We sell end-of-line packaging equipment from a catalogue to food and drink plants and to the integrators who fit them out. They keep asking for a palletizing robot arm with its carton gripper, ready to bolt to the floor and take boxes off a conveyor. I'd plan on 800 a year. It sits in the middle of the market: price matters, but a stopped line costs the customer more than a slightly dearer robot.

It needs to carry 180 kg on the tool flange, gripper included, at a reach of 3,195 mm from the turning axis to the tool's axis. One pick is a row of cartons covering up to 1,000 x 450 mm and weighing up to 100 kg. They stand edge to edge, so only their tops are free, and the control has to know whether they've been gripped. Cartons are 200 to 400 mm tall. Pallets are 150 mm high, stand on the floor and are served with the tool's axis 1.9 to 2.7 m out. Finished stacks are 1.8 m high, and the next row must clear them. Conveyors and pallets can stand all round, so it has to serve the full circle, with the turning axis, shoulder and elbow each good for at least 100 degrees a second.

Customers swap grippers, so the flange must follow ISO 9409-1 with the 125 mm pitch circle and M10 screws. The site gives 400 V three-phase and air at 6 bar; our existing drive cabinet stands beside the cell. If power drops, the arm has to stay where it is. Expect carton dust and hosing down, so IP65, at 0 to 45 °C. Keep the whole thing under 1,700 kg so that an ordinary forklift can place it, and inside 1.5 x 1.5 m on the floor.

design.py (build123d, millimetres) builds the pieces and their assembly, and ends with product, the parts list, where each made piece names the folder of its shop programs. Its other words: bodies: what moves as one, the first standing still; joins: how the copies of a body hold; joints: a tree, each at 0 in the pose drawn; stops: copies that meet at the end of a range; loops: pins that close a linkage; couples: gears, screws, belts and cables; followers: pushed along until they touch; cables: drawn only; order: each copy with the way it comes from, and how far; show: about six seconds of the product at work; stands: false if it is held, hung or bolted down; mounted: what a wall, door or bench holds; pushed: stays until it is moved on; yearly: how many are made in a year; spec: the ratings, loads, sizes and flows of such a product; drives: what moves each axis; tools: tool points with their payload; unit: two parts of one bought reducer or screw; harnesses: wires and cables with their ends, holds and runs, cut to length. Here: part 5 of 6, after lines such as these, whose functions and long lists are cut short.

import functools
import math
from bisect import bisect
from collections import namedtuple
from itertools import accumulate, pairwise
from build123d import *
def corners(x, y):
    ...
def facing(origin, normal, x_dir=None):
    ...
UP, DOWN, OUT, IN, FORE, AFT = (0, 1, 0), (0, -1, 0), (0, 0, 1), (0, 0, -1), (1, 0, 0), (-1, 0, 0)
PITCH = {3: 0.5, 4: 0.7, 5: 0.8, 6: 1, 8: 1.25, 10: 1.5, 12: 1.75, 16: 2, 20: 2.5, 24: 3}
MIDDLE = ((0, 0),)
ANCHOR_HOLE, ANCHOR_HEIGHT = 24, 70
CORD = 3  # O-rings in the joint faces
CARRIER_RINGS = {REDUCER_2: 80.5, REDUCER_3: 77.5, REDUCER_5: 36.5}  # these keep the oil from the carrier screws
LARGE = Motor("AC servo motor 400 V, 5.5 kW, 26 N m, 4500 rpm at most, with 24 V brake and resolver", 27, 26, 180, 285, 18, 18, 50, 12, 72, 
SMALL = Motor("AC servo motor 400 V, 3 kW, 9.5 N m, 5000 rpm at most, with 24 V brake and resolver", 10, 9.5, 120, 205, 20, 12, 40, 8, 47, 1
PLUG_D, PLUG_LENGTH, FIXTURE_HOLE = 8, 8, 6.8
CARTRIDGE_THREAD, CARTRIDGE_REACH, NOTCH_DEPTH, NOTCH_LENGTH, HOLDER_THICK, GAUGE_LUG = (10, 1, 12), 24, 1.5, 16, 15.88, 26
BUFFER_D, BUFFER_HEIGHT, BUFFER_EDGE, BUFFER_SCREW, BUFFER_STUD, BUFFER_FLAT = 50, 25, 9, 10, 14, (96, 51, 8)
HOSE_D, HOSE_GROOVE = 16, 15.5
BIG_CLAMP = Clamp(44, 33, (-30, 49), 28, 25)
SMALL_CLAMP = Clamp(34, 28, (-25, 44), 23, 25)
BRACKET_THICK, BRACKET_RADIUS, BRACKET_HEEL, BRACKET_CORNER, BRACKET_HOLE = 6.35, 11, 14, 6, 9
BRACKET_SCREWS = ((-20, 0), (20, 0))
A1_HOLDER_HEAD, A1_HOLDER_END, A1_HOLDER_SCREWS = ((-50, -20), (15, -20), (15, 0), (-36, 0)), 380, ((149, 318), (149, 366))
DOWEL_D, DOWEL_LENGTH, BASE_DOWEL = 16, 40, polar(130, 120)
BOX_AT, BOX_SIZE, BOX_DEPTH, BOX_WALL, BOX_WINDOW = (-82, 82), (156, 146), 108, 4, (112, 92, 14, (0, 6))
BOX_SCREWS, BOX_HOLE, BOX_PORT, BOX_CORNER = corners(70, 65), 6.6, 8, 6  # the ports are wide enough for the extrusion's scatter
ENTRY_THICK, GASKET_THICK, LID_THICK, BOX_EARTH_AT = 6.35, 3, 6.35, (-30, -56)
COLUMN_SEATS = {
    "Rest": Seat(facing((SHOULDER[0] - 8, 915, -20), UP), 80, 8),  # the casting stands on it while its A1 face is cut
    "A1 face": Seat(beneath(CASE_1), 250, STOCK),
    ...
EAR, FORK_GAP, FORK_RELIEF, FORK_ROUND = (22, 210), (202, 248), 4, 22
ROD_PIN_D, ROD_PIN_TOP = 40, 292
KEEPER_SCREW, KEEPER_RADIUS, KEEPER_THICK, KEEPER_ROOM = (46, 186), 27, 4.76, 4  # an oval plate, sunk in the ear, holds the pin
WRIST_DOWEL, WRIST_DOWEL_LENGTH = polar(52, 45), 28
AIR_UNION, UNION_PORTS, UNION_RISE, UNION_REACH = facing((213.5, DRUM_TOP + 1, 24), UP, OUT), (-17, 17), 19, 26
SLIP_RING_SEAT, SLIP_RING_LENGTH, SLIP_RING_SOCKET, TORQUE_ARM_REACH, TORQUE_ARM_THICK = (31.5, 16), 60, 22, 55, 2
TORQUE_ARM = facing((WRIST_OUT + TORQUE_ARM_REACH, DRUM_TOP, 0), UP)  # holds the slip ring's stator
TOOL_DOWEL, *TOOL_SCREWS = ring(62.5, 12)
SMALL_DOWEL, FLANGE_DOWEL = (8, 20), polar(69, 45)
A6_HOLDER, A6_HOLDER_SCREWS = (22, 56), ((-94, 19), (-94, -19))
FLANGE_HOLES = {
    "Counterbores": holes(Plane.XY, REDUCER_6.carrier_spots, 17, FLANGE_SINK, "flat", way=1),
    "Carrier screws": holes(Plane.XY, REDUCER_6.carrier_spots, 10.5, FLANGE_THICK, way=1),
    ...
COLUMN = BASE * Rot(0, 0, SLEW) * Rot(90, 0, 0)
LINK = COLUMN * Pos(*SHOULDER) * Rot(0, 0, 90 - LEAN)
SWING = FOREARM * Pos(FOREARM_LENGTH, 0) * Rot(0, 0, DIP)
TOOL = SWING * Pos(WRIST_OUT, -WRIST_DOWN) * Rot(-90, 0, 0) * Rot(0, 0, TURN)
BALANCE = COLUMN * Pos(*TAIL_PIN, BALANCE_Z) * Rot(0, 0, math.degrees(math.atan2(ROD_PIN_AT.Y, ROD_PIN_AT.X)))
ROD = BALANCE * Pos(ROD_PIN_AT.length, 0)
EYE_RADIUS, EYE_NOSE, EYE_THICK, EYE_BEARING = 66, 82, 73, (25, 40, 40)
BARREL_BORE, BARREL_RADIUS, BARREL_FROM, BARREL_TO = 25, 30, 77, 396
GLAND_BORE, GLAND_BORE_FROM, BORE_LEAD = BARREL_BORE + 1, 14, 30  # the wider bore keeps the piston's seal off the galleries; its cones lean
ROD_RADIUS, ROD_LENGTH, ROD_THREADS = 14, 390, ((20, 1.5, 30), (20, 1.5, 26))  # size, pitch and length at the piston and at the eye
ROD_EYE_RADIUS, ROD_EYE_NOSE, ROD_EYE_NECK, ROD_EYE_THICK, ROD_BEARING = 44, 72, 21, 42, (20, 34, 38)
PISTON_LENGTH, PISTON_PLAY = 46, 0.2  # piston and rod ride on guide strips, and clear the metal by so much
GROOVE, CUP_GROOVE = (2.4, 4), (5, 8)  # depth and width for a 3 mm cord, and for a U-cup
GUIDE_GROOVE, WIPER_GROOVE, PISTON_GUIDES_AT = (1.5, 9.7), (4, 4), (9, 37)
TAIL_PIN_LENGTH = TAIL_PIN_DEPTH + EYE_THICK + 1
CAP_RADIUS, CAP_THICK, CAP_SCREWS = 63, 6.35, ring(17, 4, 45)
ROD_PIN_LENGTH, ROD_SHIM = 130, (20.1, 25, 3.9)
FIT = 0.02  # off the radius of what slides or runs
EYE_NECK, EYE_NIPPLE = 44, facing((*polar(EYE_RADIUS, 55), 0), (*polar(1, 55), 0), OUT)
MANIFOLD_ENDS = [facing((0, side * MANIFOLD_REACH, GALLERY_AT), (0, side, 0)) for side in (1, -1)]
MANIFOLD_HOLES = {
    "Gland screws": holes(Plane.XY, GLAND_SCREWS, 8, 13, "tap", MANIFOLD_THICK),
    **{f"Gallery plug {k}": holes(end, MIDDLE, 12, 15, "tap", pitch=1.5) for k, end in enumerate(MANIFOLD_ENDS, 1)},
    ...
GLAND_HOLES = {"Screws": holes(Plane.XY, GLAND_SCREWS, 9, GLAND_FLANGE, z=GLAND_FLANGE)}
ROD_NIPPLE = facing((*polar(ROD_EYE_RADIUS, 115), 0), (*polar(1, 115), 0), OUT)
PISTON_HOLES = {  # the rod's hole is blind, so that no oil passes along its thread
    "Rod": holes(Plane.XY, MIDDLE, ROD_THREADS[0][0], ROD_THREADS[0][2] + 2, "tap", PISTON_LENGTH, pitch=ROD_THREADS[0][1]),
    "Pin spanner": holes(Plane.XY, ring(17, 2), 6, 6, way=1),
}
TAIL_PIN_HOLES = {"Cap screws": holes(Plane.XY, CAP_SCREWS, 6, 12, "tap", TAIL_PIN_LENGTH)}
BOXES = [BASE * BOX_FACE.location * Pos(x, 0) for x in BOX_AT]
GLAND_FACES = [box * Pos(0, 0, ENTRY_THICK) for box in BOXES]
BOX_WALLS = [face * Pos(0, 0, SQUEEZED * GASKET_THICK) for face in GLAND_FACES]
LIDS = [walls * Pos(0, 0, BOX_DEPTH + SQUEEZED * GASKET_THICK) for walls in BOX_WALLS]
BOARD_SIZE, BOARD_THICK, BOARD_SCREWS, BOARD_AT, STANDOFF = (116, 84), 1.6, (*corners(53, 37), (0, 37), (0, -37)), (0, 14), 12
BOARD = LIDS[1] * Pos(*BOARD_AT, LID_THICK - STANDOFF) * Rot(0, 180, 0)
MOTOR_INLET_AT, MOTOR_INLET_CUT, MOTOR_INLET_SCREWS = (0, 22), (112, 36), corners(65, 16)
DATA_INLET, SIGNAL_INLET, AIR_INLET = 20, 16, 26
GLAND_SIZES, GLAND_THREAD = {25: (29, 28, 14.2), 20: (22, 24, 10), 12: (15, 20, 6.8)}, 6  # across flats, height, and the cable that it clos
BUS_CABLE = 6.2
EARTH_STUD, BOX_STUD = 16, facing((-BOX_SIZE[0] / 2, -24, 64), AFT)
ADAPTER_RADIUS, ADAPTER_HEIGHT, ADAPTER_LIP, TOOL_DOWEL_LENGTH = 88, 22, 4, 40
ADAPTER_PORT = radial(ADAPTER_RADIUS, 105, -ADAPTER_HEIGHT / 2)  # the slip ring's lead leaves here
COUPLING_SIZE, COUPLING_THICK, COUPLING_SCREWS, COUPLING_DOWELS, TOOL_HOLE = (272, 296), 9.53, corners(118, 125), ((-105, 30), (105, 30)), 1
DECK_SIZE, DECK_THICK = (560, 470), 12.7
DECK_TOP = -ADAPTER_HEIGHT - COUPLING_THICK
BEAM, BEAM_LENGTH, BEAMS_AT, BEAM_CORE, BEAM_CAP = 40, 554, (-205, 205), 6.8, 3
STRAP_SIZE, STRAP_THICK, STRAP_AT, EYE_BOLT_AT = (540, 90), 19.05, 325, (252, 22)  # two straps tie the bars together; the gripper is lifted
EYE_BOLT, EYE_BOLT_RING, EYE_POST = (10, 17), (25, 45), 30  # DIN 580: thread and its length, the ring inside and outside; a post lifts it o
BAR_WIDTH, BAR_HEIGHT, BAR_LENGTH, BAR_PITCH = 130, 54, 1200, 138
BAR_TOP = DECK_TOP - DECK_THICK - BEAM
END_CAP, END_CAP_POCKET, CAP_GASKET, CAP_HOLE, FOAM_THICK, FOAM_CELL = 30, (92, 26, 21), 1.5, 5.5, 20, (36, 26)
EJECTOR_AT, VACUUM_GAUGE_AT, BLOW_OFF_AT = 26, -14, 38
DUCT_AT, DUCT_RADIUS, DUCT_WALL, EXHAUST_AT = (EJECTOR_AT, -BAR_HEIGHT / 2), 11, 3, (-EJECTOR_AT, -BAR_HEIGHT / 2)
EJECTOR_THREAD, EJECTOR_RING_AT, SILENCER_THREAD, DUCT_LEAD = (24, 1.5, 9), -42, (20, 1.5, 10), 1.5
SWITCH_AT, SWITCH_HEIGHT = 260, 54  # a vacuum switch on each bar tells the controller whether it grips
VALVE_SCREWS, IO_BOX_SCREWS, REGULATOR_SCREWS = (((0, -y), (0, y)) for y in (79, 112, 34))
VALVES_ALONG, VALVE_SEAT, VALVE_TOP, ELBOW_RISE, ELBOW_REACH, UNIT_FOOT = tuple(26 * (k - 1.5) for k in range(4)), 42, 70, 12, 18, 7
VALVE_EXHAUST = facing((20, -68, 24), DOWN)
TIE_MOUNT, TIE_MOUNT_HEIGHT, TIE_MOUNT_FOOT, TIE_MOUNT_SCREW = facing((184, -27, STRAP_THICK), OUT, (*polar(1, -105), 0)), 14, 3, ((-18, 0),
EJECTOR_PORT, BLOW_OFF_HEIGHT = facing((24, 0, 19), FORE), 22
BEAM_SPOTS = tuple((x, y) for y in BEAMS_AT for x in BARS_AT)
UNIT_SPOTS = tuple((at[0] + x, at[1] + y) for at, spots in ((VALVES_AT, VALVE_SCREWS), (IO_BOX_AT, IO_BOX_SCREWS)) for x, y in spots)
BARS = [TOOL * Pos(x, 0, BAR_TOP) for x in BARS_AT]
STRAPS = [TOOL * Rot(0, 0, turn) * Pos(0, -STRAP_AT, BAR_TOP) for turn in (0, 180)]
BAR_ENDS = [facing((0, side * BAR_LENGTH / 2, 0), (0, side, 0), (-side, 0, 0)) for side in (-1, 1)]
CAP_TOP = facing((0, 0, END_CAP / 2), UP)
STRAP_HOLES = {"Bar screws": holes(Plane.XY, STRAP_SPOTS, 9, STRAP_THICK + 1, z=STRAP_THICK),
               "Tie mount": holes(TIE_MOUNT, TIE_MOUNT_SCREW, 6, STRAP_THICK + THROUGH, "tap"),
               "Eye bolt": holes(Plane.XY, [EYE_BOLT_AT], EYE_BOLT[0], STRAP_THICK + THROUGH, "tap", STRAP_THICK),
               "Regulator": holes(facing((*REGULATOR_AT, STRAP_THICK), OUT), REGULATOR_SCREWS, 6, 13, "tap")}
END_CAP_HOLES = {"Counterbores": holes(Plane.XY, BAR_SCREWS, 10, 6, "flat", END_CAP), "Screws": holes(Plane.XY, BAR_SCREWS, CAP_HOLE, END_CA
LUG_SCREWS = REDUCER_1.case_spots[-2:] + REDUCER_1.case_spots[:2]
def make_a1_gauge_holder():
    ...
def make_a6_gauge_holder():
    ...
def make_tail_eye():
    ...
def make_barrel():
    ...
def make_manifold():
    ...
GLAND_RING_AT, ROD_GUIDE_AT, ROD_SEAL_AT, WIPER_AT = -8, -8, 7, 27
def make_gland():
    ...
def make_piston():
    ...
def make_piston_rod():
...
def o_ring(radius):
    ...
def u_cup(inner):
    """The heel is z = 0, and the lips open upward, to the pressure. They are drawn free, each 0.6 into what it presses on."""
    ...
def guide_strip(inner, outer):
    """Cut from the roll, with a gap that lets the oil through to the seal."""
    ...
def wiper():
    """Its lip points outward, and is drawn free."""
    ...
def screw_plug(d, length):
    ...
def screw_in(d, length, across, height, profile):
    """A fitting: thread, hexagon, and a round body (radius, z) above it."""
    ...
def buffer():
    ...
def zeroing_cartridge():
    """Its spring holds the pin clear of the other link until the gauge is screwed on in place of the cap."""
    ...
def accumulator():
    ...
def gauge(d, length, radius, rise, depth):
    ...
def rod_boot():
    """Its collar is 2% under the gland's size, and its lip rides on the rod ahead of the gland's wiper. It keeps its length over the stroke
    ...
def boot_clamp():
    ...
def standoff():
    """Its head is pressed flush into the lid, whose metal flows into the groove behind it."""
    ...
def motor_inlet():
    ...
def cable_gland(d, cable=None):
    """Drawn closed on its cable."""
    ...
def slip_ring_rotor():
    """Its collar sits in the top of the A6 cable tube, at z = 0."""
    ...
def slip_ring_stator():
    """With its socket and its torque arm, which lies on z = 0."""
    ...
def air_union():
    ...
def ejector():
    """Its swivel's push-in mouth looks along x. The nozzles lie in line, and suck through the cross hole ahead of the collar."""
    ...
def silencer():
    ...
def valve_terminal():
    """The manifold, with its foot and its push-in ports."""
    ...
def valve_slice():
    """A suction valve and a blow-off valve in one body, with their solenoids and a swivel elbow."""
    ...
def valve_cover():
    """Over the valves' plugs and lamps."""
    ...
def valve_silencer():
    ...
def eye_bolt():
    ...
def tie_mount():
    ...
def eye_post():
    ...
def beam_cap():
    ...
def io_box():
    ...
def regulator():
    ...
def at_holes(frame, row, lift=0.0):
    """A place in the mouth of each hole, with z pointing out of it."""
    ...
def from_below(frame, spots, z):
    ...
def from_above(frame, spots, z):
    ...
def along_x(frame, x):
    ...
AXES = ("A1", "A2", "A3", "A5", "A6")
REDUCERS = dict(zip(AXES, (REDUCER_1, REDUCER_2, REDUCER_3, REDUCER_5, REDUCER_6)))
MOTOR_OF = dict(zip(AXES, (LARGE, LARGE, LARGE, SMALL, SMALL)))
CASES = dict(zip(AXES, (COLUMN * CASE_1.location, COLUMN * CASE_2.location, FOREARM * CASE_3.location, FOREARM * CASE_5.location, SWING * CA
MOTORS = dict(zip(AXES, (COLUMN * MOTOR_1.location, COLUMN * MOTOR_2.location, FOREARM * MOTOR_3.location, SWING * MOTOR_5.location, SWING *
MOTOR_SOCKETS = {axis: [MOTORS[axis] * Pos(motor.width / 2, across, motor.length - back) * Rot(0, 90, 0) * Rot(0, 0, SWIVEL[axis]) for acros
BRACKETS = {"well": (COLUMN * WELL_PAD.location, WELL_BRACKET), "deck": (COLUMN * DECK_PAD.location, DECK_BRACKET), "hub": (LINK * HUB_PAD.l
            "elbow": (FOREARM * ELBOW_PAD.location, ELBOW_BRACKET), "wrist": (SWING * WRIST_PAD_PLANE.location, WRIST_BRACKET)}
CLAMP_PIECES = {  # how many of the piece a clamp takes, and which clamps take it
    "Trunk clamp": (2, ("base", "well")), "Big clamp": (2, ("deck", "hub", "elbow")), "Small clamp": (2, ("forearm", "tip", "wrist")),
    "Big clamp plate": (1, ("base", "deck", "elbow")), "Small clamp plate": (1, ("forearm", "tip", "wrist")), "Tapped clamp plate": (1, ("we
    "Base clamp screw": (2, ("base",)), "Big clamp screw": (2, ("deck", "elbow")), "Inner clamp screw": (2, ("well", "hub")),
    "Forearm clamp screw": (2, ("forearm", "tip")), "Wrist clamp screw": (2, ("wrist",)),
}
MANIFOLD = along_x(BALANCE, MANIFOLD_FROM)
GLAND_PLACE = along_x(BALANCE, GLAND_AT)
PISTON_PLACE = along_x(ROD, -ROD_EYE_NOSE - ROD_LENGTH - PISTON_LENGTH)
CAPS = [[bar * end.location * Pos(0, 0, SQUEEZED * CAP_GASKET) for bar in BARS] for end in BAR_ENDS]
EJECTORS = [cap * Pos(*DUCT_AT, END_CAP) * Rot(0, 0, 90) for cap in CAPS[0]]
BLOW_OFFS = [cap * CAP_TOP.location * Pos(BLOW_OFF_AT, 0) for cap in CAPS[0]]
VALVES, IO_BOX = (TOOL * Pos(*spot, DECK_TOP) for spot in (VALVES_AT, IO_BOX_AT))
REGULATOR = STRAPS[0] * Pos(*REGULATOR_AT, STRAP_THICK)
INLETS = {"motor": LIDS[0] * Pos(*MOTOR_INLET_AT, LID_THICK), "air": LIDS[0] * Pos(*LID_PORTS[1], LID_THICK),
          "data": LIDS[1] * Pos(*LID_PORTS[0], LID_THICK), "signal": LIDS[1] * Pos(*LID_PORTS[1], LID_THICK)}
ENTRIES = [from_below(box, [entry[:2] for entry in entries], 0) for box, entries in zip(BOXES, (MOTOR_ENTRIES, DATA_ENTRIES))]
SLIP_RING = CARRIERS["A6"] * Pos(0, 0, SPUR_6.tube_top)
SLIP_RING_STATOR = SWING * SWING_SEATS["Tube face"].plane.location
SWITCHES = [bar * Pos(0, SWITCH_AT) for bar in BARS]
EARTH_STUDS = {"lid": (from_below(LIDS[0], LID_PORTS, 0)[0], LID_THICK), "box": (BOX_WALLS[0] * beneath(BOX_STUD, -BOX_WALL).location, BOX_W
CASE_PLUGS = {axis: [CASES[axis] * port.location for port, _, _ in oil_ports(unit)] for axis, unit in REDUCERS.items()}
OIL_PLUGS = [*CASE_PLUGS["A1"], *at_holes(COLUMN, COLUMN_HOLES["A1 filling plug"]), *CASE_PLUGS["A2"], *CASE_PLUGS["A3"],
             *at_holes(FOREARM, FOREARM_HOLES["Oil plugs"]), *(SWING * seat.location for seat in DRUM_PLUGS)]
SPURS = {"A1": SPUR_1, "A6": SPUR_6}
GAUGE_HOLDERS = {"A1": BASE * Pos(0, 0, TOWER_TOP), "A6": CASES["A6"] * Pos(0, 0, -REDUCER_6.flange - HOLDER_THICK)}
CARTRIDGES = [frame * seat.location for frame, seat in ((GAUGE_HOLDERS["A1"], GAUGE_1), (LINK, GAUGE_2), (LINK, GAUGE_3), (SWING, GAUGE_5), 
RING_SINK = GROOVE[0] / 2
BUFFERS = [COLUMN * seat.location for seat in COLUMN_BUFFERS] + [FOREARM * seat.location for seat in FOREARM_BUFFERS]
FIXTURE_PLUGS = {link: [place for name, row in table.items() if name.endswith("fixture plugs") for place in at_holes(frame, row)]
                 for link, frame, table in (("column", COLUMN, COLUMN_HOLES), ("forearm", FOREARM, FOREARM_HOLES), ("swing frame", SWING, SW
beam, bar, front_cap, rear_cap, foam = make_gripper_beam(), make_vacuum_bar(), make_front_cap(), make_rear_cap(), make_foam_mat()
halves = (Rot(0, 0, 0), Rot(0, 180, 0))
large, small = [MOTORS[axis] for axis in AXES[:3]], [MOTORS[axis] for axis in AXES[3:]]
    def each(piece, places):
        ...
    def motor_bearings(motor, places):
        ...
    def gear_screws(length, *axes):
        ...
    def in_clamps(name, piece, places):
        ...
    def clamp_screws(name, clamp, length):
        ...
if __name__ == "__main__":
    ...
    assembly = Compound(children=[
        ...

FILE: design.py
        *gear_screws(35, "A2", "A3"),  # Large gear screw
        *gear_screws(100, "A5"),  # Small gear screw
        *each(motor_housing(LARGE), large),  # Large motor housing
        *each(motor_stator(LARGE), large),  # Large motor stator
        *each(motor_windings(LARGE), large),  # Large motor windings
        *each(motor_rotor(LARGE), large),  # Large motor rotor
        *each(motor_brake(LARGE), large),  # Large motor brake
        *each(motor_resolver(LARGE), large),  # Large motor resolver
        *motor_bearings(LARGE, large),  # Large motor bearing
        *each(angled_socket(), [place for axis in AXES if MOTOR_OF[axis] is LARGE for place in MOTOR_SOCKETS[axis]]),  # Large motor socket
        *each(o_ring(LARGE.spigot + 3), [place * Pos(0, 0, RING_SINK) for place in large]),  # Large motor O-ring
        *each(cap_screw(LARGE.screw, 35), [screw for place in large for screw in from_above(place, corners(LARGE.spread, LARGE.spread), LARGE.flange)]),  # Large motor screw
        *each(motor_housing(SMALL), small),  # Small motor housing
        *each(motor_stator(SMALL), small),  # Small motor stator
        *each(motor_windings(SMALL), small),  # Small motor windings
        *each(motor_rotor(SMALL), small),  # Small motor rotor
        *each(motor_brake(SMALL), small),  # Small motor brake
        *each(motor_resolver(SMALL), small),  # Small motor resolver
        *motor_bearings(SMALL, small),  # Small motor bearing
        *each(angled_socket(), [place for axis in AXES if MOTOR_OF[axis] is SMALL for place in MOTOR_SOCKETS[axis]]),  # Small motor socket
        *each(o_ring(SMALL.spigot + 3), [place * Pos(0, 0, RING_SINK) for place in small]),  # Small motor O-ring
        *each(cap_screw(SMALL.screw, 25), [screw for place in small for screw in from_above(place, corners(SMALL.spread, SMALL.spread), SMALL.flange)]),  # Small motor screw
        BALANCE * make_tail_eye(),  # Tail eye-1
        along_x(BALANCE, BARREL_FROM) * make_barrel(),  # Barrel-1
        MANIFOLD * make_manifold(),  # Manifold-1
        GLAND_PLACE * make_gland(),  # Gland-1
        *each(cap_screw(8, 25), at_holes(GLAND_PLACE, GLAND_HOLES["Screws"])),  # Gland screw
        GLAND_PLACE * rod_boot(),  # Rod boot-1
        GLAND_PLACE * boot_clamp(),  # Boot clamp-1
        GLAND_PLACE * Pos(0, 0, GLAND_RING_AT) * o_ring(GLAND_BORE - RING_SINK),  # Gland O-ring-1
        from_below(GLAND_PLACE, MIDDLE, ROD_SEAL_AT + CUP_GROOVE[1] / 2)[0] * u_cup(ROD_RADIUS),  # Rod seal-1
        PISTON_PLACE * Pos(0, 0, (PISTON_LENGTH - CUP_GROOVE[1]) / 2) * u_cup(BARREL_BORE - CUP_GROOVE[0]),  # Piston seal-1
        PISTON_PLACE * make_piston(),  # Piston-1
        PISTON_PLACE * Pos(0, 0, PISTON_LENGTH) * make_piston_rod(),  # Piston rod-1
        ROD * make_rod_eye(),  # Rod eye-1
        GLAND_PLACE * Pos(0, 0, WIPER_AT) * wiper(),  # Rod wiper-1
        GLAND_PLACE * Pos(0, 0, ROD_GUIDE_AT) * guide_strip(ROD_RADIUS, ROD_RADIUS + GUIDE_GROOVE[0]),  # Rod guide-1
        *each(guide_strip(BARREL_BORE - GUIDE_GROOVE[0], BARREL_BORE - 2 * FIT), [PISTON_PLACE * Pos(0, 0, z) for z in PISTON_GUIDES_AT]),  # Piston guide
        BALANCE * Pos(0, 0, -EYE_BEARING[2] / 2) * bearing_ring(*EYE_BEARING, 1),  # Tail bearing-1
        BALANCE * Pos(0, 0, -EYE_BEARING[2] / 2) * bearing_ring(*EYE_BEARING, 0),  # Tail bearing inner-1
        *each(make_tail_spacer(), [BALANCE * side * Pos(0, 0, EYE_BEARING[2] / 2) for side in halves]),  # Tail spacer
        ROD * Pos(0, 0, -ROD_BEARING[2] / 2) * bearing_ring(*ROD_BEARING, 1),  # Rod bearing-1
        ROD * Pos(0, 0, -ROD_BEARING[2] / 2) * bearing_ring(*ROD_BEARING, 0),  # Rod bearing inner-1
        *each(plain_ring(*ROD_SHIM), [ROD * side * Pos(0, 0, ROD_BEARING[2] / 2) for side in halves]),  # Rod shim
        *each(accumulator(), at_holes(MANIFOLD, MANIFOLD_HOLES["Accumulators"])),  # Accumulator
        at_holes(MANIFOLD, MANIFOLD_HOLES["Gauge and valve"])[0] * gauge(12, 12, 32, 30, 28),  # Pressure gauge-1
        at_holes(MANIFOLD, MANIFOLD_HOLES["Gauge and valve"])[1] * screw_in(12, 12, 19, 10, [(7, 10), (7, 24), (13, 24), (13, 42), (10, 45)]),  # Filling valve-1
        MANIFOLD * MANIFOLD_ENDS[0].location * screw_plug(12, 12),  # Gallery plug-1
        MANIFOLD * MANIFOLD_ENDS[1].location * screw_in(12, 12, 19, 6, [(7, 6), (7, 9)]),  # Bursting disc-1
        BALANCE * EYE_NIPPLE.location * screw_in(8, 6, 11, 5, [(9, 5), (9, 17), (6, 20)]),  # Grease nipple-1
        ROD * ROD_NIPPLE.location * screw_in(6, 6, 7, 2.5, [(3, 2.5), (3, 3)]),  # Flush nipple-1
        COLUMN * COLUMN_SEATS["Tail pin"].plane.location * make_tail_pin(),  # Tail pin-1
        COLUMN * COLUMN_SEATS["Tail pin"].plane.location * Pos(0, 0, TAIL_PIN_LENGTH - TAIL_PIN_WELL) * cap_screw(12, 90),  # Tail pin screw-1
        COLUMN * COLUMN_SEATS["Tail pin"].plane.location * Pos(0, 0, TAIL_PIN_LENGTH) * make_tail_cap(),  # Tail cap-1
        *each(cap_screw(6, 16), at_holes(COLUMN * COLUMN_SEATS["Tail pin"].plane.location, TAIL_PIN_HOLES["Cap screws"], CAP_THICK)),  # Tail cap screw
        LINK * Pos(*EAR, ROD_PIN_TOP) * make_rod_pin(),  # Rod pin-1
        LINK * Pos(0, 0, ROD_PIN_TOP) * make_pin_keeper(),  # Pin keeper-1
        LINK * Pos(*EAR, ROD_PIN_TOP + KEEPER_THICK) * cap_screw(12, 20),  # Rod pin screw-1
        LINK * Pos(*KEEPER_SCREW, ROD_PIN_TOP + KEEPER_THICK) * cap_screw(10, 20),  # Keeper screw-1
        *each(buffer(), BUFFERS),  # Buffer
        *each(stud(PLUG_D, -PLUG_LENGTH, 0, PLUG_D / 2), [place for places in FIXTURE_PLUGS.values() for place in places]),  # Fixture plug
        GAUGE_HOLDERS["A1"] * make_a1_gauge_holder(),  # A1 gauge holder-1
        *each(cap_screw(8, 30), from_above(GAUGE_HOLDERS["A1"], A1_HOLDER_SCREWS, HOLDER_THICK)),  # A1 holder screw
        GAUGE_HOLDERS["A6"] * make_a6_gauge_holder(),  # A6 gauge holder-1
        *each(cap_screw(6, 25), from_below(GAUGE_HOLDERS["A6"], A6_HOLDER_SCREWS, 0)),  # A6 holder screw
        *each(zeroing_cartridge(), CARTRIDGES),  # Zeroing cartridge
        CASE_PLUGS["A6"][0] * screw_plug(10, 8),  # Drain plug-1
        *each(screw_plug(16, 12), OIL_PLUGS),  # Oil plug
        BRACKETS["well"][0] * make_well_bracket(),  # Well bracket-1
        BRACKETS["deck"][0] * make_deck_bracket(),  # Deck bracket-1
        BRACKETS["hub"][0] * make_hub_bracket(),  # Hub bracket-1
        BRACKETS["elbow"][0] * make_elbow_bracket(),  # Elbow bracket-1
        BRACKETS["wrist"][0] * make_wrist_bracket(),  # Wrist bracket-1
        *each(cap_screw(8, 18), [screw for place, _ in BRACKETS.values() for screw in from_above(place, BRACKET_SCREWS, BRACKET_THICK)]),  # Bracket screw
        *in_clamps("Trunk clamp", make_trunk_clamp(), halves),  # Trunk clamp
        *in_clamps("Big clamp", make_big_clamp(), halves),  # Big clamp
        *in_clamps("Small clamp", make_small_clamp(), halves),  # Small clamp
        *in_clamps("Big clamp plate", make_big_clamp_plate(), [Pos(0, 0, BIG_CLAMP.half)]),  # Big clamp plate
        *in_clamps("Small clamp plate", make_small_clamp_plate(), [Pos(0, 0, SMALL_CLAMP.half)]),  # Small clamp plate
        *in_clamps("Tapped clamp plate", make_tapped_clamp_plate(), [Pos(0, 0, BIG_CLAMP.half)]),  # Tapped clamp plate
        *clamp_screws("Base clamp screw", BIG_CLAMP, 70),  # Base clamp screw
        *clamp_screws("Big clamp screw", BIG_CLAMP, 65),  # Big clamp screw
        *in_clamps("Inner clamp screw", cap_screw(6, 70), from_below(Pos(), [(0, y) for y in BIG_CLAMP.screws], -BIG_CLAMP.half - BRACKET_THICK)),  # Inner clamp screw
        *clamp_screws("Forearm clamp screw", SMALL_CLAMP, 60),  # Forearm clamp screw
        *clamp_screws("Wrist clamp screw", SMALL_CLAMP, 55),  # Wrist clamp screw
        BOXES[0] * make_motor_gland_plate(),  # Motor gland plate-1
        BOXES[1] * make_data_gland_plate(),  # Data gland plate-1
        *each(cable_gland(25), ENTRIES[0][:3]),  # Large cable gland
        *each(cable_gland(20), ENTRIES[0][3:5]),  # Small cable gland
        ENTRIES[0][5] * cable_gland(25, HOSE_D),  # Hose gland-1
        *each(cable_gland(12), ENTRIES[1][:5]),  # Resolver gland
        *each(cable_gland(12, BUS_CABLE), [ENTRIES[1][5], TOOL * ADAPTER_PORT.location]),  # Bus gland
        BOX_WALLS[0] * make_motor_box(),  # Motor box-1
        BOX_WALLS[1] * make_data_box(),  # Data box-1
        *each(make_lid_gasket(), [walls * Pos(0, 0, BOX_DEPTH) for walls in BOX_WALLS] + GLAND_FACES),  # Lid gasket
        *each(stud(5, 0, EARTH_STUD), [face * Pos(0, 0, -wall) for face, wall in EARTH_STUDS.values()]),  # Earth stud
        *each(nut(5, 8, 4.7), [face for face, _ in EARTH_STUDS.values()]),  # Earth nut
        LIDS[0] * make_motor_lid(),  # Motor lid-1
        LIDS[1] * make_data_lid(),  # Data lid-1
        *each(cap_screw(6, 140), [screw for lid in LIDS for screw in from_above(lid, BOX_SCREWS, LID_THICK)]),  # Box screw
        INLETS["motor"] * motor_inlet(),  # Motor connector-1
        *each(cap_screw(4, 10), from_above(INLETS["motor"], MOTOR_INLET_SCREWS, 5)),  # Connector screw
        INLETS["data"] * screw_in(DATA_INLET, 14, 27, 4, [(11.5, 4), (11.5, 24)]),  # Data connector-1
        INLETS["signal"] * screw_in(SIGNAL_INLET, 14, 20, 4, [(6, 4), (6, 16)]),  # Signal connector-1
        INLETS["air"] * screw_in(AIR_INLET, 26, 32, 6, [(12, 6), (12, 24)]),  # Air bulkhead-1
        from_below(INLETS["data"], MIDDLE, -LID_THICK)[0] * nut(DATA_INLET, 24, 4),  # Data connector nut-1
        from_below(INLETS["signal"], MIDDLE, -LID_THICK)[0] * nut(SIGNAL_INLET, 19, 4),  # Signal connector nut-1
        from_below(INLETS["air"], MIDDLE, -LID_THICK)[0] * nut(AIR_INLET, 32, 6),  # Air bulkhead nut-1
        *each(standoff(), from_above(BOARD, BOARD_SCREWS, -STANDOFF)),  # Standoff
        BOARD * make_resolver_board(),  # Resolver board-1
        *each(cap_screw(3, 6), from_above(BOARD, BOARD_SCREWS, BOARD_THICK)),  # Board screw
        TOOL * make_gripper_adapter(),  # Gripper adapter-1
        TOOL * facing((*TOOL_DOWEL, 0), IN, (*TOOL_DOWEL, 0)).location * diamond_dowel(10, TOOL_DOWEL_LENGTH, FLANGE_HOLES["Tool dowel"].depth),  # Tool dowel-1
        TOOL * Pos(0, 0, DECK_TOP) * make_coupling_plate(),  # Coupling plate-1
        TOOL * Pos(*COUPLING_DOWELS[0], DECK_TOP - SMALL_DOWEL[1] / 2) * stud(SMALL_DOWEL[0], 0, SMALL_DOWEL[1]),  # Coupling dowel-1
        TOOL * Pos(*COUPLING_DOWELS[1], DECK_TOP) * diamond_dowel(*SMALL_DOWEL),  # Coupling diamond pin-1
        *each(cap_screw(10, 25), from_above(TOOL, COUPLING_SCREWS, -ADAPTER_HEIGHT)),  # Coupling screw
        TOOL * Pos(0, 0, DECK_TOP - DECK_THICK) * make_gripper_plate(),  # Gripper plate-1
        *each(cap_screw(10, 50), from_below(TOOL, TOOL_SCREWS, DECK_TOP)),  # Tool screw
        *each(beam, [TOOL * Pos(0, y, BAR_TOP + BEAM / 2) for y in BEAMS_AT]),  # Gripper beam
        *each(bar, BARS),  # Vacuum bar
        *each(cap_screw(8, 70), from_above(TOOL, BEAM_SPOTS, DECK_TOP)),  # Bar screw
        *each(beam_cap(), [TOOL * facing((side * BEAM_LENGTH / 2, y, BAR_TOP + BEAM / 2), (side, 0, 0)).location for side in (-1, 1) for y in BEAMS_AT]),  # Beam cap
        *each(make_gripper_strap(), STRAPS),  # Gripper strap
        *each(cap_screw(8, 35), [screw for strap in STRAPS for screw in at_holes(strap, STRAP_HOLES["Bar screws"])]),  # Strap screw
        *each(eye_post(), [strap * Pos(*EYE_BOLT_AT, STRAP_THICK) for strap in STRAPS]),  # Eye post
        *each(eye_bolt(), [strap * Pos(*EYE_BOLT_AT, STRAP_THICK + EYE_POST) for strap in STRAPS]),  # Eye bolt
        *each(make_cap_gasket(), [place * BAR_ENDS[0].location for place in BARS]),  # Cap gasket
        *each(make_rear_gasket(), [place * BAR_ENDS[1].location for place in BARS]),  # Rear gasket
        *each(front_cap, CAPS[0]),  # Front cap
        *each(rear_cap, CAPS[1]),  # Rear cap
        *each(cap_screw(5, 35), [screw for cap in CAPS[0] + CAPS[1] for screw in at_holes(cap, END_CAP_HOLES["Screws"])]),  # End cap screw
        *each(foam, [place * Pos(0, 0, -BAR_HEIGHT - FOAM_THICK) for place in BARS]),  # Foam mat
        *each(ejector(), EJECTORS),  # Ejector
        *each(o_ring(DUCT_RADIUS - RING_SINK), [place * Pos(0, 0, EJECTOR_RING_AT) for place in EJECTORS]),  # Ejector O-ring
        *each(silencer(), [cap * Pos(*EXHAUST_AT, END_CAP) for cap in CAPS[1]]),  # Silencer
        *each(screw_in(10, 8, 17, 8, [(8, 8), (8, SWITCH_HEIGHT - 8), (4, SWITCH_HEIGHT - 8), (4, SWITCH_HEIGHT)]), SWITCHES),  # Vacuum switch
        *each(gauge(10, 8, 20, 10, 22), [cap * CAP_TOP.location * Pos(VACUUM_GAUGE_AT, 0) for cap in CAPS[0]]),  # Vacuum gauge
        *each(screw_in(10, 8, 17, 12, [(8, 12), (8, BLOW_OFF_HEIGHT)]), BLOW_OFFS),  # Blow-off fitting
        VALVES * valve_terminal(),  # Valve terminal-1
        *each(valve_slice(), [VALVES * Pos(0, y - VALVES_ALONG[0]) for y in VALVES_ALONG]),  # Valve slice
        VALVES * valve_cover(),  # Valve cover-1
        VALVES * VALVE_EXHAUST.location * valve_silencer(),  # Valve silencer-1
        IO_BOX * io_box(),  # Terminal box-1
        REGULATOR * regulator(),  # Regulator-1
        STRAPS[0] * TIE_MOUNT.location * tie_mount(),  # Tie mount-1
        *each(cap_screw(6, 16), from_above(TOOL, UNIT_SPOTS, DECK_TOP + UNIT_FOOT) + from_above(REGULATOR, REGULATOR_SCREWS, UNIT_FOOT) + from_above(STRAPS[0] * TIE_MOUNT.location, TIE_MOUNT_SCREW, TIE_MOUNT_FOOT)),  # Unit screw
        SWING * AIR_UNION.location * air_union(),  # Air union-1
        SLIP_RING * slip_ring_rotor(),  # Slip ring rotor-1
        SLIP_RING_STATOR * slip_ring_stator(),  # Slip ring stator-1
        SWING * TORQUE_ARM.location * Pos(0, 0, TORQUE_ARM_THICK) * cap_screw(6, 12),  # Torque arm screw-1
    ])


# ---- The product
def copies(name, count, first=1):
    return [f"{name}-{k}" for k in range(first, first + count)]


def point(frame, x=0.0, y=0.0, z=0.0):
    return [round(v, 3) for v in (frame * Pos(x, y, z)).position]


def way(frame, x=0.0, y=0.0, z=1.0):
    return [round(v, 6) for v in ((frame * Pos(x, y, z)).position - frame.position).normalized()]


def made(material, finish, *names):
    return {name: {"folder": name.lower().replace(" ", "_"), "material": material, "finish": finish} for name in names}

def bought(name, finish, material, grams, *threads):
    return {"bought": name, "finish": finish, "material": material, "grams": round(grams), **({"threads": list(threads)} if threads else {})}


def thread(male, d, pitch, start, end):
    return {"male": male, "d": d, "pitch": pitch, "from": list(start), "to": list(end)}


def male(d, pitch, length):
    return thread(True, d, pitch, (0, 0, 0), (0, 0, -length))


def screws(finish, sizes):
    return {name: {"bought": f"ISO4762 {size}", "finish": finish} for name, size in sizes.items()}


ORANGE, BLACK, GREY = "#dd6220 paint", "#1e1e1e paint", "#747c88 paint"


def reducer_pieces(axis):
    unit = REDUCERS[axis]
    name, grams, low = f"cycloidal reducer {unit.rating} N m, {unit.ratio} to 1", 1000 * unit.kg, reducer_levels(unit)[2]
    ports = [thread(False, d, pitch, port.origin, port.offset(-14).origin) for port, d, pitch in oil_ports(unit)]
    ports += [thread(False, 6, 1, (*spot, -unit.flange), (*spot, HOLDER_TAP - unit.flange)) for spot in A6_HOLDER_SCREWS if axis == "A6"]
    bolts = [thread(False, unit.carrier_screw, PITCH[unit.carrier_screw], (*spot, -unit.length), (*spot, low - 1)) for spot in unit.carrier_spots]
    return {
        f"{axis} reducer case": bought(name, ORANGE, "steel", 0.4 * grams, *ports),
        f"{axis} reducer carrier": bought(name, "steel", "steel", 0.24 * grams, *bolts),
        f"{axis} cycloid disc": bought(name, "blackened steel", "bearing steel", 0.11 * grams),
        f"{axis} crank": bought(name, "steel", "bearing steel", 0.014 * grams),
        f"{axis} main bearing": bought(name, "chrome", "bearing steel", 0.018 * grams),
        f"{axis} output seal": bought(name, "black rubber", "rubber FKM", 0.0012 * grams),
        **({f"{axis} centre gear": bought(name, "steel", "steel", 0.08 * grams)} if axis in SPURS else {f"{axis} input gear": bought(name, "steel", "steel", 450)}),
        f"{axis} case O-ring": {"bought": f"ORING {2 * unit.pilot + 3}x{CORD}"},
        f"{axis} carrier O-ring": {"bought": f"ORING {2 * CARRIER_RINGS.get(unit, unit.bore - RING_SINK) - CORD:g}x{CORD}"},
    }


def motor_pieces(size, motor):
    grams, (d, depth) = 1000 * motor.kg, motor.end_screw
    centre_hole = thread(False, d, PITCH[d], (0, 0, -motor.shaft_length), (0, 0, depth - motor.shaft_length))
    return {
        f"{size} motor housing": bought(motor.name, BLACK, "aluminium", 0.2 * grams),
        f"{size} motor stator": bought(motor.name, "steel", "laminated silicon steel", 0.3 * grams),
        f"{size} motor windings": bought(motor.name, "copper", "copper, potted", 0.12 * grams),
        f"{size} motor rotor": bought(motor.name, "nickel", "steel with neodymium magnets", 0.22 * grams, centre_hole),
        f"{size} motor bearing": bought(motor.name, "chrome", "bearing steel", 0.01 * grams),
        f"{size} motor brake": bought(motor.name, "zinc steel", "steel", 0.12 * grams),
        f"{size} motor resolver": bought(motor.name, "copper", "laminated steel and copper", 0.01 * grams),
        f"{size} motor socket": bought(motor.name, "nickel", "zinc", 90),
        f"{size} motor O-ring": {"bought": f"ORING {2 * motor.spigot + 3}x{CORD}"},
    }


PIECES = {
    **made("mild steel S235", GREY, "Foot plate", "Pedestal leg", "Pedestal rail", "Gusset", "Top plate"),
    **made("ductile iron", BLACK, "Base"),
    **made("ductile iron", ORANGE, "Column"),
    **made("cast steel", ORANGE, "Link arm"),
    **made("aluminium A356", ORANGE, "Forearm", "Swing frame"),  # in the T6 state, as the foundry delivers this alloy
    **made("alloy steel 42CrMo4", "blackened steel", "Round pin", "Flat pin", "Tool flange", "Trailing stop", "Rod eye"),
    **made("alloy steel 42CrMo4", ORANGE, "Stop lug"),
    **made("alloy steel 42CrMo4", "chrome", "Piston rod"),
    **made("case-hardening steel 16MnCr5", "blackened steel", "A1 pinion", "A6 pinion", "Tail pin", "Rod pin"),
    **made("structural steel S355", "blackened steel", "A1 cable tube", "A6 cable tube", "A1 bearing sleeve", "A6 bearing sleeve", "A1 gauge holder", "A6 gauge holder", "Tail spacer"),
    **made("structural steel S355", BLACK, "Tail eye", "Barrel", "Manifold", "Well bracket", "Deck bracket", "Hub bracket", "Elbow bracket", "Wrist bracket"),
    **made("ductile iron", "blackened steel", "Gland", "Piston"),
    **made("mild steel S235", BLACK, "Cable tray", "Stop cover", "Tail cap", "Pin keeper", "Big clamp plate", "Small clamp plate", "Tapped clamp plate"),
    **made("PA6-GF30", "black plastic", "Trunk clamp", "Big clamp", "Small clamp"),
    **made("aluminium 6063-T6", BLACK, "Motor box", "Data box"),
    **made("aluminium 5052-H32", BLACK, "Motor lid", "Data lid"),
    **made("aluminium 5052-H32", "aluminium", "Motor gland plate", "Data gland plate"),
    **made("rubber NBR", "black rubber", "Lid gasket", "Cap gasket", "Rear gasket"),
    **made("FR4", "green", "Resolver board"),
    **made("aluminium 6061-T6", "aluminium", "Gripper adapter"),
    **made("aluminium 6061-T6", "#8d877b paint", "Coupling plate", "Gripper plate", "Gripper strap"),
    **made("aluminium 6063-T6", "aluminium", "Gripper beam", "Vacuum bar"),
    **made("aluminium 6061-T6", "#3f9a3c paint", "Front cap", "Rear cap"),
    **made("foam", "black foam", "Foam mat"),
    **{name: entry for axis in AXES for name, entry in reducer_pieces(axis).items()},
    **motor_pieces("Large", LARGE),
    **motor_pieces("Small", SMALL),
    **screws(ORANGE, {"A1 case screw": "M16x100", "Stop lug screw": "M16x120", "A2 case screw": "M16x55", "A2 carrier screw": "M20x60", "A3 case screw": "M12x80",
                      "A3 carrier screw": "M16x50", "A5 case screw": "M10x45", "A6 case screw": "M8x55"}),
    **screws("blackened steel", {"A1 carrier screw": "M20x65", "A5 carrier screw": "M12x40", "A6 carrier screw": "M10x20", "Stop cover screw": "M8x20", "Blanking screw": "M8x12",
                                 "Gland screw": "M8x25", "Tail pin screw": "M12x90", "Tray screw": "M6x10", "Tool screw": "M10x50", "Coupling screw": "M10x25", "Torque arm screw": "M6x12",
                                 "Large motor screw": "M12x35", "Small motor screw": "M8x25", "Large gear screw": "M10x35", "Small gear screw": "M6x100",
                                 "A1 holder screw": "M8x30", "A6 holder screw": "M6x25", "Rod pin screw": "M12x20", "Keeper screw": "M10x20"}),
    **screws("zinc steel", {"Earth screw": "M8x20", "Bonding screw": "M8x12", "Tail cap screw": "M6x16", "Bracket screw": "M8x18", "Box screw": "M6x140",
                            "Base clamp screw": "M6x70", "Big clamp screw": "M6x65", "Inner clamp screw": "M6x70", "Forearm clamp screw": "M6x60", "Wrist clamp screw": "M6x55",
                            "Connector screw": "M4x10", "Board screw": "M3x6", "Bar screw": "M8x70", "Strap screw": "M8x35", "End cap screw": "M5x35", "Unit screw": "M6x16"}),
    "Anchor stud": bought("chemical anchor M20, the end above the floor", "brass", "steel", 170, thread(True, 20, 2.5, (0, 0, 0), (0, 0, ANCHOR_HEIGHT))),
    "Anchor washer": {"bought": "ISO7089 M20", "finish": "brass"},
    "Anchor nut": {"bought": "ISO4032 M20", "finish": "brass"},
    "Base bolt": {"bought": "ISO4017 M24x80"},
    "Base washer": {"bought": "ISO7089 M24"},
    "Base nut": {"bought": "ISO4032 M24", "finish": GREY},
    **{name: bought(f"diamond locating pin {d} x {length}, shank s6, head g6, hardened", "steel", "steel", d * d * length / 190) for name, d, length in (
        ("Base dowel", DOWEL_D, DOWEL_LENGTH), ("Link dowel", DOWEL_D, DOWEL_LENGTH), ("Wrist dowel", DOWEL_D, WRIST_DOWEL_LENGTH), ("Flange dowel", *SMALL_DOWEL),
        ("Tool dowel", 10, TOOL_DOWEL_LENGTH), ("Coupling diamond pin", *SMALL_DOWEL))},
    "Earth stud": {"bought": f"STUD M5x{EARTH_STUD}"},
    "Earth nut": {"bought": "ISO4032 M5"},
    "Coupling dowel": {"bought": "ISO2338 8x20"},
    **{f"{axis} pinion bearing {which}": bought(f"double-row angular contact ball bearing {size}", "chrome", "bearing steel", grams / 2)
       for axis, size, grams in (("A1", "3209-2Z, 45 x 85 x 30.2", 640), ("A6", "3206-2Z, 30 x 62 x 23.8", 290)) for which in ("inner", "outer")},
    **{f"{axis} circlip": {**bought(f"circlip DIN 471, {2 * spur.journal:g} x {spur.clip[1]}", "blackened steel", "spring steel", spur.journal / 3), "flexible": True} for axis, spur in SPURS.items()},
    "Fixture plug": {"bought": f"ISO4026 M{PLUG_D}x{PLUG_LENGTH}", "finish": ORANGE},
    "Rod shim": bought("shim rings DIN 988, 40 x 50, stacked on fitting to fill the cast fork", "steel", "spring steel", 21),
    "A1 tube seal": bought("rotary shaft seal 100 x 120 x 12, FKM", "black rubber", "rubber FKM", 90),
    "A6 tube seal": bought("rotary shaft seal 70 x 90 x 10, FKM", "black rubber", "rubber FKM", 55),
    "Gland O-ring": {"bought": "ORING 46.6x3", "material": "rubber NBR, 90 Shore A"},
    "Rod seal": bought("U-cup lip seal 28 x 38 x 7, polyurethane, 400 bar", "blue rubber", "polyurethane rubber (TPU), 93 Shore A", 3),
    "Piston seal": bought("U-cup lip seal 40 x 50 x 7, polyurethane, 400 bar", "blue rubber", "polyurethane rubber (TPU), 93 Shore A", 5),
    "Base grommet": bought("flanged cable grommet for a 95 mm bore", "black rubber", "rubber NBR", 65),
    "Rod boot": bought("rod bellows 94 / 28, NBR", "black rubber", "rubber NBR", 80),
    "Boot clamp": bought("ear clamp 100 x 8", "steel", "stainless steel", 16),
    "Rod wiper": bought("rod wiper 28 x 36 x 4, NBR", "black rubber", "rubber NBR", 2),
    **{f"{name} guide": {**bought(f"guide strip 9.5 x 1.5, bronze-filled PTFE, cut for {d} mm", "brown plastic", "PTFE", d / 8), "flexible": True} for name, d in (("Rod", 2 * ROD_RADIUS), ("Piston", 2 * BARREL_BORE))},
    **{f"{end} bearing{which}": bought(f"sealed full-complement cylindrical roller bearing {size}", "steel", "bearing steel", grams / 2)
       for end, size, grams in (("Tail", "SL04 5010-PP, 50 x 80 x 40", 760), ("Rod", "SL04 5008-PP, 40 x 68 x 38", 560)) for which in ("", " inner")},
    "Accumulator": bought("hydraulic diaphragm accumulator 0.95 l, 400 bar, nitrogen at 160 bar, port with elastomer seal", BLACK, "steel", 4200, male(20, 1.5, 14)),
    "Bursting disc": bought("bursting disc plug M12x1.5, opens at 380 bar, with elastomer seal", "blackened steel", "stainless steel", 25, male(12, 1.5, 12)),
    "Pressure gauge": bought("back-entry pressure gauge 63, 0 to 400 bar, with elastomer seal", "#d8d8d4 paint", "stainless steel", 210, male(12, 1.5, 12)),
    "Filling valve": bought("filling and test coupling M12x1.5, 630 bar, with elastomer seal and cap", "yellow plastic", "steel", 70, male(12, 1.5, 12)),
    "Gallery plug": bought("hydraulic blanking plug M12x1.5 with elastomer seal, 400 bar", "blackened steel", "steel", 13, male(12, 1.5, 12)),
    "Grease nipple": bought("grease nipple M8x1 with cap", "yellow plastic", "steel", 8, male(8, 1, 6)),
    "Flush nipple": bought("funnel grease nipple DIN 3405, M6", "zinc steel", "steel", 2, male(6, 1, 6)),
    "Oil plug": bought("magnetic screw plug DIN908 M16x1.5 with seal", ORANGE, "steel", 25, male(16, 1.5, 12)),
    "Drain plug": bought("magnetic screw plug DIN908 M10x1 with seal", "blackened steel", "steel", 8, male(10, 1, 8)),
    "Zeroing cartridge": bought("gauge cartridge M10x1 with sprung pin and cap", "zinc steel", "steel", 16, male(*CARTRIDGE_THREAD)),
    **{name: bought("stop buffer 50 x 25, M10, polyurethane 95 Shore A", "#e8e2d2 plastic", "polyurethane on steel", 95, male(BUFFER_SCREW, PITCH[BUFFER_SCREW], BUFFER_STUD)) for name in ("Stop buffer", "Buffer")},
    "Motor connector": bought("modular heavy-duty panel connector 24B with flange gasket: five modules of 4 contacts, 830 V 40 A, and one of 12 contacts, 250 V 10 A", "grey paint", "aluminium", 480),
    **{name: bought(f"{kind} M{d}x1.5 with O-ring, IP68", "nickel", "brass", grams, male(d, 1.5, GLAND_THREAD)) for name, kind, d, grams in (
        ("Large cable gland", "EMC cable gland", 25, 65), ("Small cable gland", "EMC cable gland", 20, 38), ("Resolver gland", "EMC cable gland", 12, 15),
        ("Bus gland", "EMC cable gland", 12, 15), ("Hose gland", "cable gland", 25, 60))},
    **{f"Slip ring {which}": bought("slip ring, 4 ways and screen, 24 V 2 A, for fieldbus, IP65, with M12 socket, torque arm and lead", "black paint", "aluminium", grams) for which, grams in (("rotor", 260), ("stator", 80))},
    "Data connector": bought("panel connector M23, 6 contacts, thread M20x1.5 with O-ring", "nickel", "brass", 60, male(DATA_INLET, 1.5, 14)),
    "Signal connector": bought("panel connector M12, 4 contacts, thread M16x1.5 with O-ring", "nickel", "brass", 25, male(SIGNAL_INLET, 1.5, 14)),
    "Air bulkhead": bought("push-in bulkhead union for 16 mm hose, M26x1.5 with O-ring", "nickel", "brass", 90, male(AIR_INLET, 1.5, 26)),
    **{name: bought(f"lock nut M{d}x1.5", "nickel", "brass", grams, thread(False, d, 1.5, (0, 0, 0), (0, 0, height)))
       for name, d, height, grams in (("Data connector nut", DATA_INLET, 4, 6), ("Signal connector nut", SIGNAL_INLET, 4, 4), ("Air bulkhead nut", AIR_INLET, 6, 17))},
    "Standoff": bought("self-clinching standoff M3 x 12 with round knurled head, blind, steel", "zinc steel", "steel", 1, thread(False, 3, 0.5, (0, 0, STANDOFF), (0, 0, STANDOFF - 5))),
    "Ejector": bought("multistage vacuum ejector cartridge with non-return flaps, 6 bar, sucks 360 l/min, 10 mm swivel elbow", "black plastic", "PA6", 70, male(*EJECTOR_THREAD)),
    "Ejector O-ring": {"bought": "ORING 16.6x3"},
    "Silencer": bought("through-flow exhaust silencer M20x1.5", "black plastic", "PA6", 16, male(*SILENCER_THREAD)),
    "Vacuum switch": bought("vacuum switch, -1 to 0 bar, set to -0.25, 24 V PNP, M10x1 with seal, M8 plug", "black plastic", "brass", 25, male(10, 1, 8)),
    "Vacuum gauge": bought("back-entry vacuum gauge 40, -1 to 0 bar", "white plastic", "ABS", 55, male(10, 1, 8)),
    "Blow-off fitting": bought("push-in fitting M10x1 for 10 mm tube", "black plastic", "brass", 20, male(10, 1, 8)),
    **{name: bought("valve terminal, 4 bistable 3/2 suction valves and 4 normally closed 2/2 blow-off valves with swivel elbows, 24 V 1 W, IO-Link", *entry) for name, entry in (
        ("Valve terminal", ("#c4c0b2 paint", "aluminium", 600)), ("Valve slice", ("#34322f plastic", "PA6", 70)), ("Valve cover", ("#d8d4c4 plastic", "PC", 50)), ("Valve silencer", ("black plastic", "PA6", 20)))},
    "Eye bolt": bought("eye bolt DIN580 M10, 230 kg, steel C15E, zinc-plated", "zinc steel", "forged steel C15E", 93, male(EYE_BOLT[0], PITCH[EYE_BOLT[0]], EYE_BOLT[1])),
    "Eye post": bought(f"hexagon spacer M10 x {EYE_POST}, male and female, steel 8.8", "zinc steel", "steel", 115, male(EYE_BOLT[0], PITCH[EYE_BOLT[0]], EYE_BOLT[1]),
                       thread(False, EYE_BOLT[0], PITCH[EYE_BOLT[0]], (0, 0, EYE_POST), (0, 0, EYE_POST - EYE_BOLT[1] - 4))),
    "Tie mount": bought("screw-on cable tie mount, M6, for ties to 9 wide", "black plastic", "PA6", 6),
    "Beam cap": bought("profile end cap 40 x 40 with centre peg", "black plastic", "PA6", 6),
    "Terminal box": bought("fieldbus terminal box 24 V, IP65, with two M12 sockets and four M8 inputs", "#b8b4ac plastic", "PC", 520),
    "Regulator": bought("pressure regulator G3/8, 0.5 to 8 bar, with gauge and foot", "aluminium", "aluminium", 480),
    "Air union": bought("push-in return union 16 to 12 mm on a fixing stud M10", "black plastic", "brass", 85, male(10, 1.5, 10)),
}
PIECES["Piston rod"]["threads"] = [male(*ROD_THREADS[0]), thread(True, *ROD_THREADS[1][:2], (0, 0, ROD_LENGTH), (0, 0, ROD_LENGTH + ROD_THREADS[1][2]))]
PIECES["Piston"]["threads"] = [thread(False, *ROD_THREADS[0][:2], (0, 0, PISTON_LENGTH), (0, 0, PISTON_LENGTH - PISTON_HOLES["Rod"].depth))]
PIECES["Rod eye"]["threads"] = [thread(False, *ROD_THREADS[1][:2], (-ROD_EYE_NOSE, 0, 0), (ROD_THREADS[1][2] + 1 - ROD_EYE_NOSE, 0, 0))]


def case_side(axis):
    return [f"{axis} reducer case-1", *copies(f"{axis} main bearing", 2), f"{axis} output seal-1"]


def carrier_side(axis):
    return [f"{axis} reducer carrier-1", *copies(f"{axis} cycloid disc", 2), *copies(f"{axis} crank", 3)]


def case_bolts(axis):
    return copies(f"{axis} case screw", len(REDUCERS[axis].case_spots) - len(LUG_SCREWS) * (axis == "A1"))


def carrier_bolts(axis):
    return copies(f"{axis} carrier screw", len(REDUCERS[axis].carrier_spots))


def motor_copy(axis, name, each=1):
    index = AXES.index(axis)
    return copies(f"{'Large' if index < 3 else 'Small'} motor {name}", each, index % 3 * each + 1)


def motor_fixed(axis):
    return [copy for name, each in (("housing", 1), ("stator", 1), ("windings", 1), ("brake", 1), ("resolver", 1), ("bearing", 2), ("socket", 2)) for copy in motor_copy(axis, name, each)]


def gear_of(axis):
    """What turns with the motor's shaft."""
    if axis in SPURS:
        return [f"{axis} pinion-1", f"{axis} pinion bearing inner-1", f"{axis} circlip-1"]
    return [f"{axis} input gear-1", {"A2": "Large gear screw-1", "A3": "Large gear screw-2", "A5": "Small gear screw-1"}[axis]]


def plugs_of(axis):
    return ["Drain plug-1"] * (axis == "A6") + copies("Oil plug", 2, 2 * AXES.index(axis) + 1)


def with_case(axis):
    return [*case_side(axis), *case_bolts(axis), f"{axis} case O-ring-1", *plugs_of(axis)]


def with_carrier(axis):
    return [*carrier_side(axis), *carrier_bolts(axis), f"{axis} carrier O-ring-1"]


def with_motor(axis):
    return motor_fixed(axis) + motor_copy(axis, "O-ring") + motor_copy(axis, "screw", 4) + [f"{axis} pinion bearing outer-1", f"{axis} bearing sleeve-1"] * (axis in SPURS)


def fixture_plugs(link):
    owners = [name for name, places in FIXTURE_PLUGS.items() for _ in places]
    return copies("Fixture plug", owners.count(link), owners.index(link) + 1)


def clamp_copies(name):
    """Lower half, upper half, plate and the two screws."""
    return [copy for piece, (count, clamps) in CLAMP_PIECES.items() if name in clamps for copy in copies(piece, count, count * clamps.index(name) + 1)]


def bracket_copies(name):
    return [f"{name.capitalize()} bracket-1", *copies("Bracket screw", 2, 2 * list(BRACKETS).index(name) + 1)]


def holders(*names):
    return [copy for name in names for copy in clamp_copies(name) + (bracket_copies(name) if name in BRACKETS else [])]


COUPLING_PINS = ["Coupling dowel-1", "Coupling diamond pin-1"]
VALVE_PARTS = ["Valve terminal-1", *copies("Valve slice", 4), "Valve cover-1", "Valve silencer-1"]
GRIPPER = ["Gripper adapter-1", "Tool dowel-1", "Coupling plate-1", "Gripper plate-1", "Terminal box-1", "Regulator-1", "Bus gland-2", *copies("Tool screw", len(TOOL_SCREWS)),
           *COUPLING_PINS, *VALVE_PARTS, *copies("Bar screw", 8), *copies("Strap screw", 8), *copies("End cap screw", 32), *copies("Unit screw", 7), "Tie mount-1",
           *(copy for name in ("Gripper beam", "Gripper strap", "Eye post", "Eye bolt") for copy in copies(name, 2)),
           *(copy for name in ("Coupling screw", "Beam cap", "Vacuum bar", "Front cap", "Rear cap", "Cap gasket", "Rear gasket", "Foam mat", "Ejector", "Ejector O-ring", "Silencer",
                               "Vacuum gauge", "Vacuum switch", "Blow-off fitting") for copy in copies(name, 4))]
BODIES = {
    "base": ["Base-1"],
    "column": ["Column-1", *with_case("A1"), *with_case("A2"), *with_motor("A1"), *with_motor("A2"), "A1 tube seal-1", "Stop lug-1", *copies("Stop lug screw", 4), *copies("Buffer", 2), *fixture_plugs("column"),
               "Tail pin-1", "Tail pin screw-1", "Tail cap-1", *copies("Tail cap screw", 4), "Tail bearing inner-1", *copies("Tail spacer", 2), "Bonding screw-2", *holders("well", "deck")],
    "link arm": ["Link arm-1", *with_carrier("A2"), *with_carrier("A3"), *copies("Link dowel", 2), "Rod pin-1", "Rod pin screw-1", "Rod bearing inner-1", *copies("Rod shim", 2),
                 "Pin keeper-1", "Keeper screw-1", *copies("Zeroing cartridge", 2, 2), "Bonding screw-3", *holders("hub")],
    "forearm": ["Forearm-1", *with_case("A3"), *with_case("A5"), *with_motor("A3"), *copies("Buffer", 2, 3), *fixture_plugs("forearm"), *holders("elbow", "forearm", "tip")],
    "swing frame": ["Swing frame-1", *with_carrier("A5"), *with_case("A6"), *with_motor("A5"), *with_motor("A6"), "Wrist dowel-1", "A6 tube seal-1", "Air union-1", *holders("wrist"),
                    *copies("Zeroing cartridge", 2, 4), "A6 gauge holder-1", *copies("A6 holder screw", 2), "Slip ring stator-1", "Torque arm screw-1", *fixture_plugs("swing frame")],
    "flange": ["Tool flange-1", *with_carrier("A6"), "A6 cable tube-1", "Flange dowel-1", "Slip ring rotor-1", *GRIPPER],
    **{f"{axis} rotor": [*motor_copy(axis, "rotor"), *gear_of(axis)] for axis in AXES},
    "A1 centre gear": ["A1 centre gear-1"],
    "A6 centre gear": ["A6 centre gear-1"],
    "trailing stop": ["Trailing stop-1", *copies("Stop buffer", 2)],
    "cylinder": ["Tail eye-1", "Barrel-1", "Manifold-1", "Gland-1", *copies("Gland screw", 6), "Rod boot-1", "Boot clamp-1", "Gland O-ring-1", "Rod seal-1", "Rod wiper-1", "Rod guide-1", "Tail bearing-1",
                 *copies("Accumulator", 2), "Pressure gauge-1", "Filling valve-1", "Gallery plug-1", "Bursting disc-1", "Grease nipple-1"],
    "piston rod": ["Piston rod-1", "Piston-1", "Piston seal-1", "Rod eye-1", "Flush nipple-1", "Rod bearing-1", *copies("Piston guide", 2)],
}


def hinge(name, on, moves, frame, limits=None, side=1):
    return {"name": name, "type": "hinge", "on": on, "moves": moves, "at": point(frame), "axis": way(frame, z=side), **({"range": list(limits)} if limits else {})}


def put(names, frame=Pos(), toward=OUT, travel=150):
    return {"put": [names] if isinstance(names, str) else names, "from": way(frame, *toward), "travel": travel}


def one_by_one(names, places, travel=60):
    return [put(name, place, OUT, travel) for name, place in zip(names, places)]


def fit_plugs(link):
    return one_by_one(fixture_plugs(link), FIXTURE_PLUGS[link], 20)


def fit_reducer(axis):
    """From the bench: plugs and O-rings; then into its pilot."""
    steps = [{"put": case_side(axis) + carrier_side(axis) + [f"{axis} centre gear-1"] * (axis in SPURS)}, *one_by_one(plugs_of(axis), CASE_PLUGS[axis], 20), put(f"{axis} case O-ring-1", CASES[axis])]
    if REDUCERS[axis] in CARRIER_RINGS:
        steps.append(put(f"{axis} carrier O-ring-1", CASES[axis], IN))
    return [{"group": f"{axis} reducer", "steps": steps}, put(f"@{axis} reducer", CASES[axis], IN, 400), put(case_bolts(axis), CASES[axis], IN)]


def fit_tube(axis):
    steps = [{"put": [f"{axis} cable tube-1"]}, {"put": [f"{axis} carrier O-ring-1"], "in_place": "opened"}]
    return [{"group": f"{axis} tube", "steps": steps}, put(f"@{axis} tube", toward=IN, travel=300)]


def fit_pinion(axis):
    gear, inner, clip = gear_of(axis)
    steps = [{"put": [gear]}, put([inner, f"{axis} pinion bearing outer-1"]), put(clip)]
    return [{"group": f"{axis} pinion", "steps": steps}, put(f"@{axis} pinion", travel=500), put(f"{axis} bearing sleeve-1", travel=500)]


def fit_motor(axis):
    steps = [{"put": motor_fixed(axis) + motor_copy(axis, "rotor")}, put(motor_copy(axis, "O-ring"), MOTORS[axis], IN), *(put(copy, MOTORS[axis], IN) for copy in gear_of(axis) if axis not in SPURS)]
    return [{"group": f"{axis} motor", "steps": steps}, put(f"@{axis} motor", MOTORS[axis], OUT, 600), put(motor_copy(axis, "screw", 4), MOTORS[axis], OUT, 400)]


def fit_beam(k):
    steps = [{"put": [f"Gripper beam-{k}"]}, put(f"Beam cap-{k}", TOOL, AFT, 20), put(f"Beam cap-{k + 2}", TOOL, FORE, 20)]
    return [{"group": f"beam {k}", "steps": steps}, put(f"@beam {k}", toward=IN)]
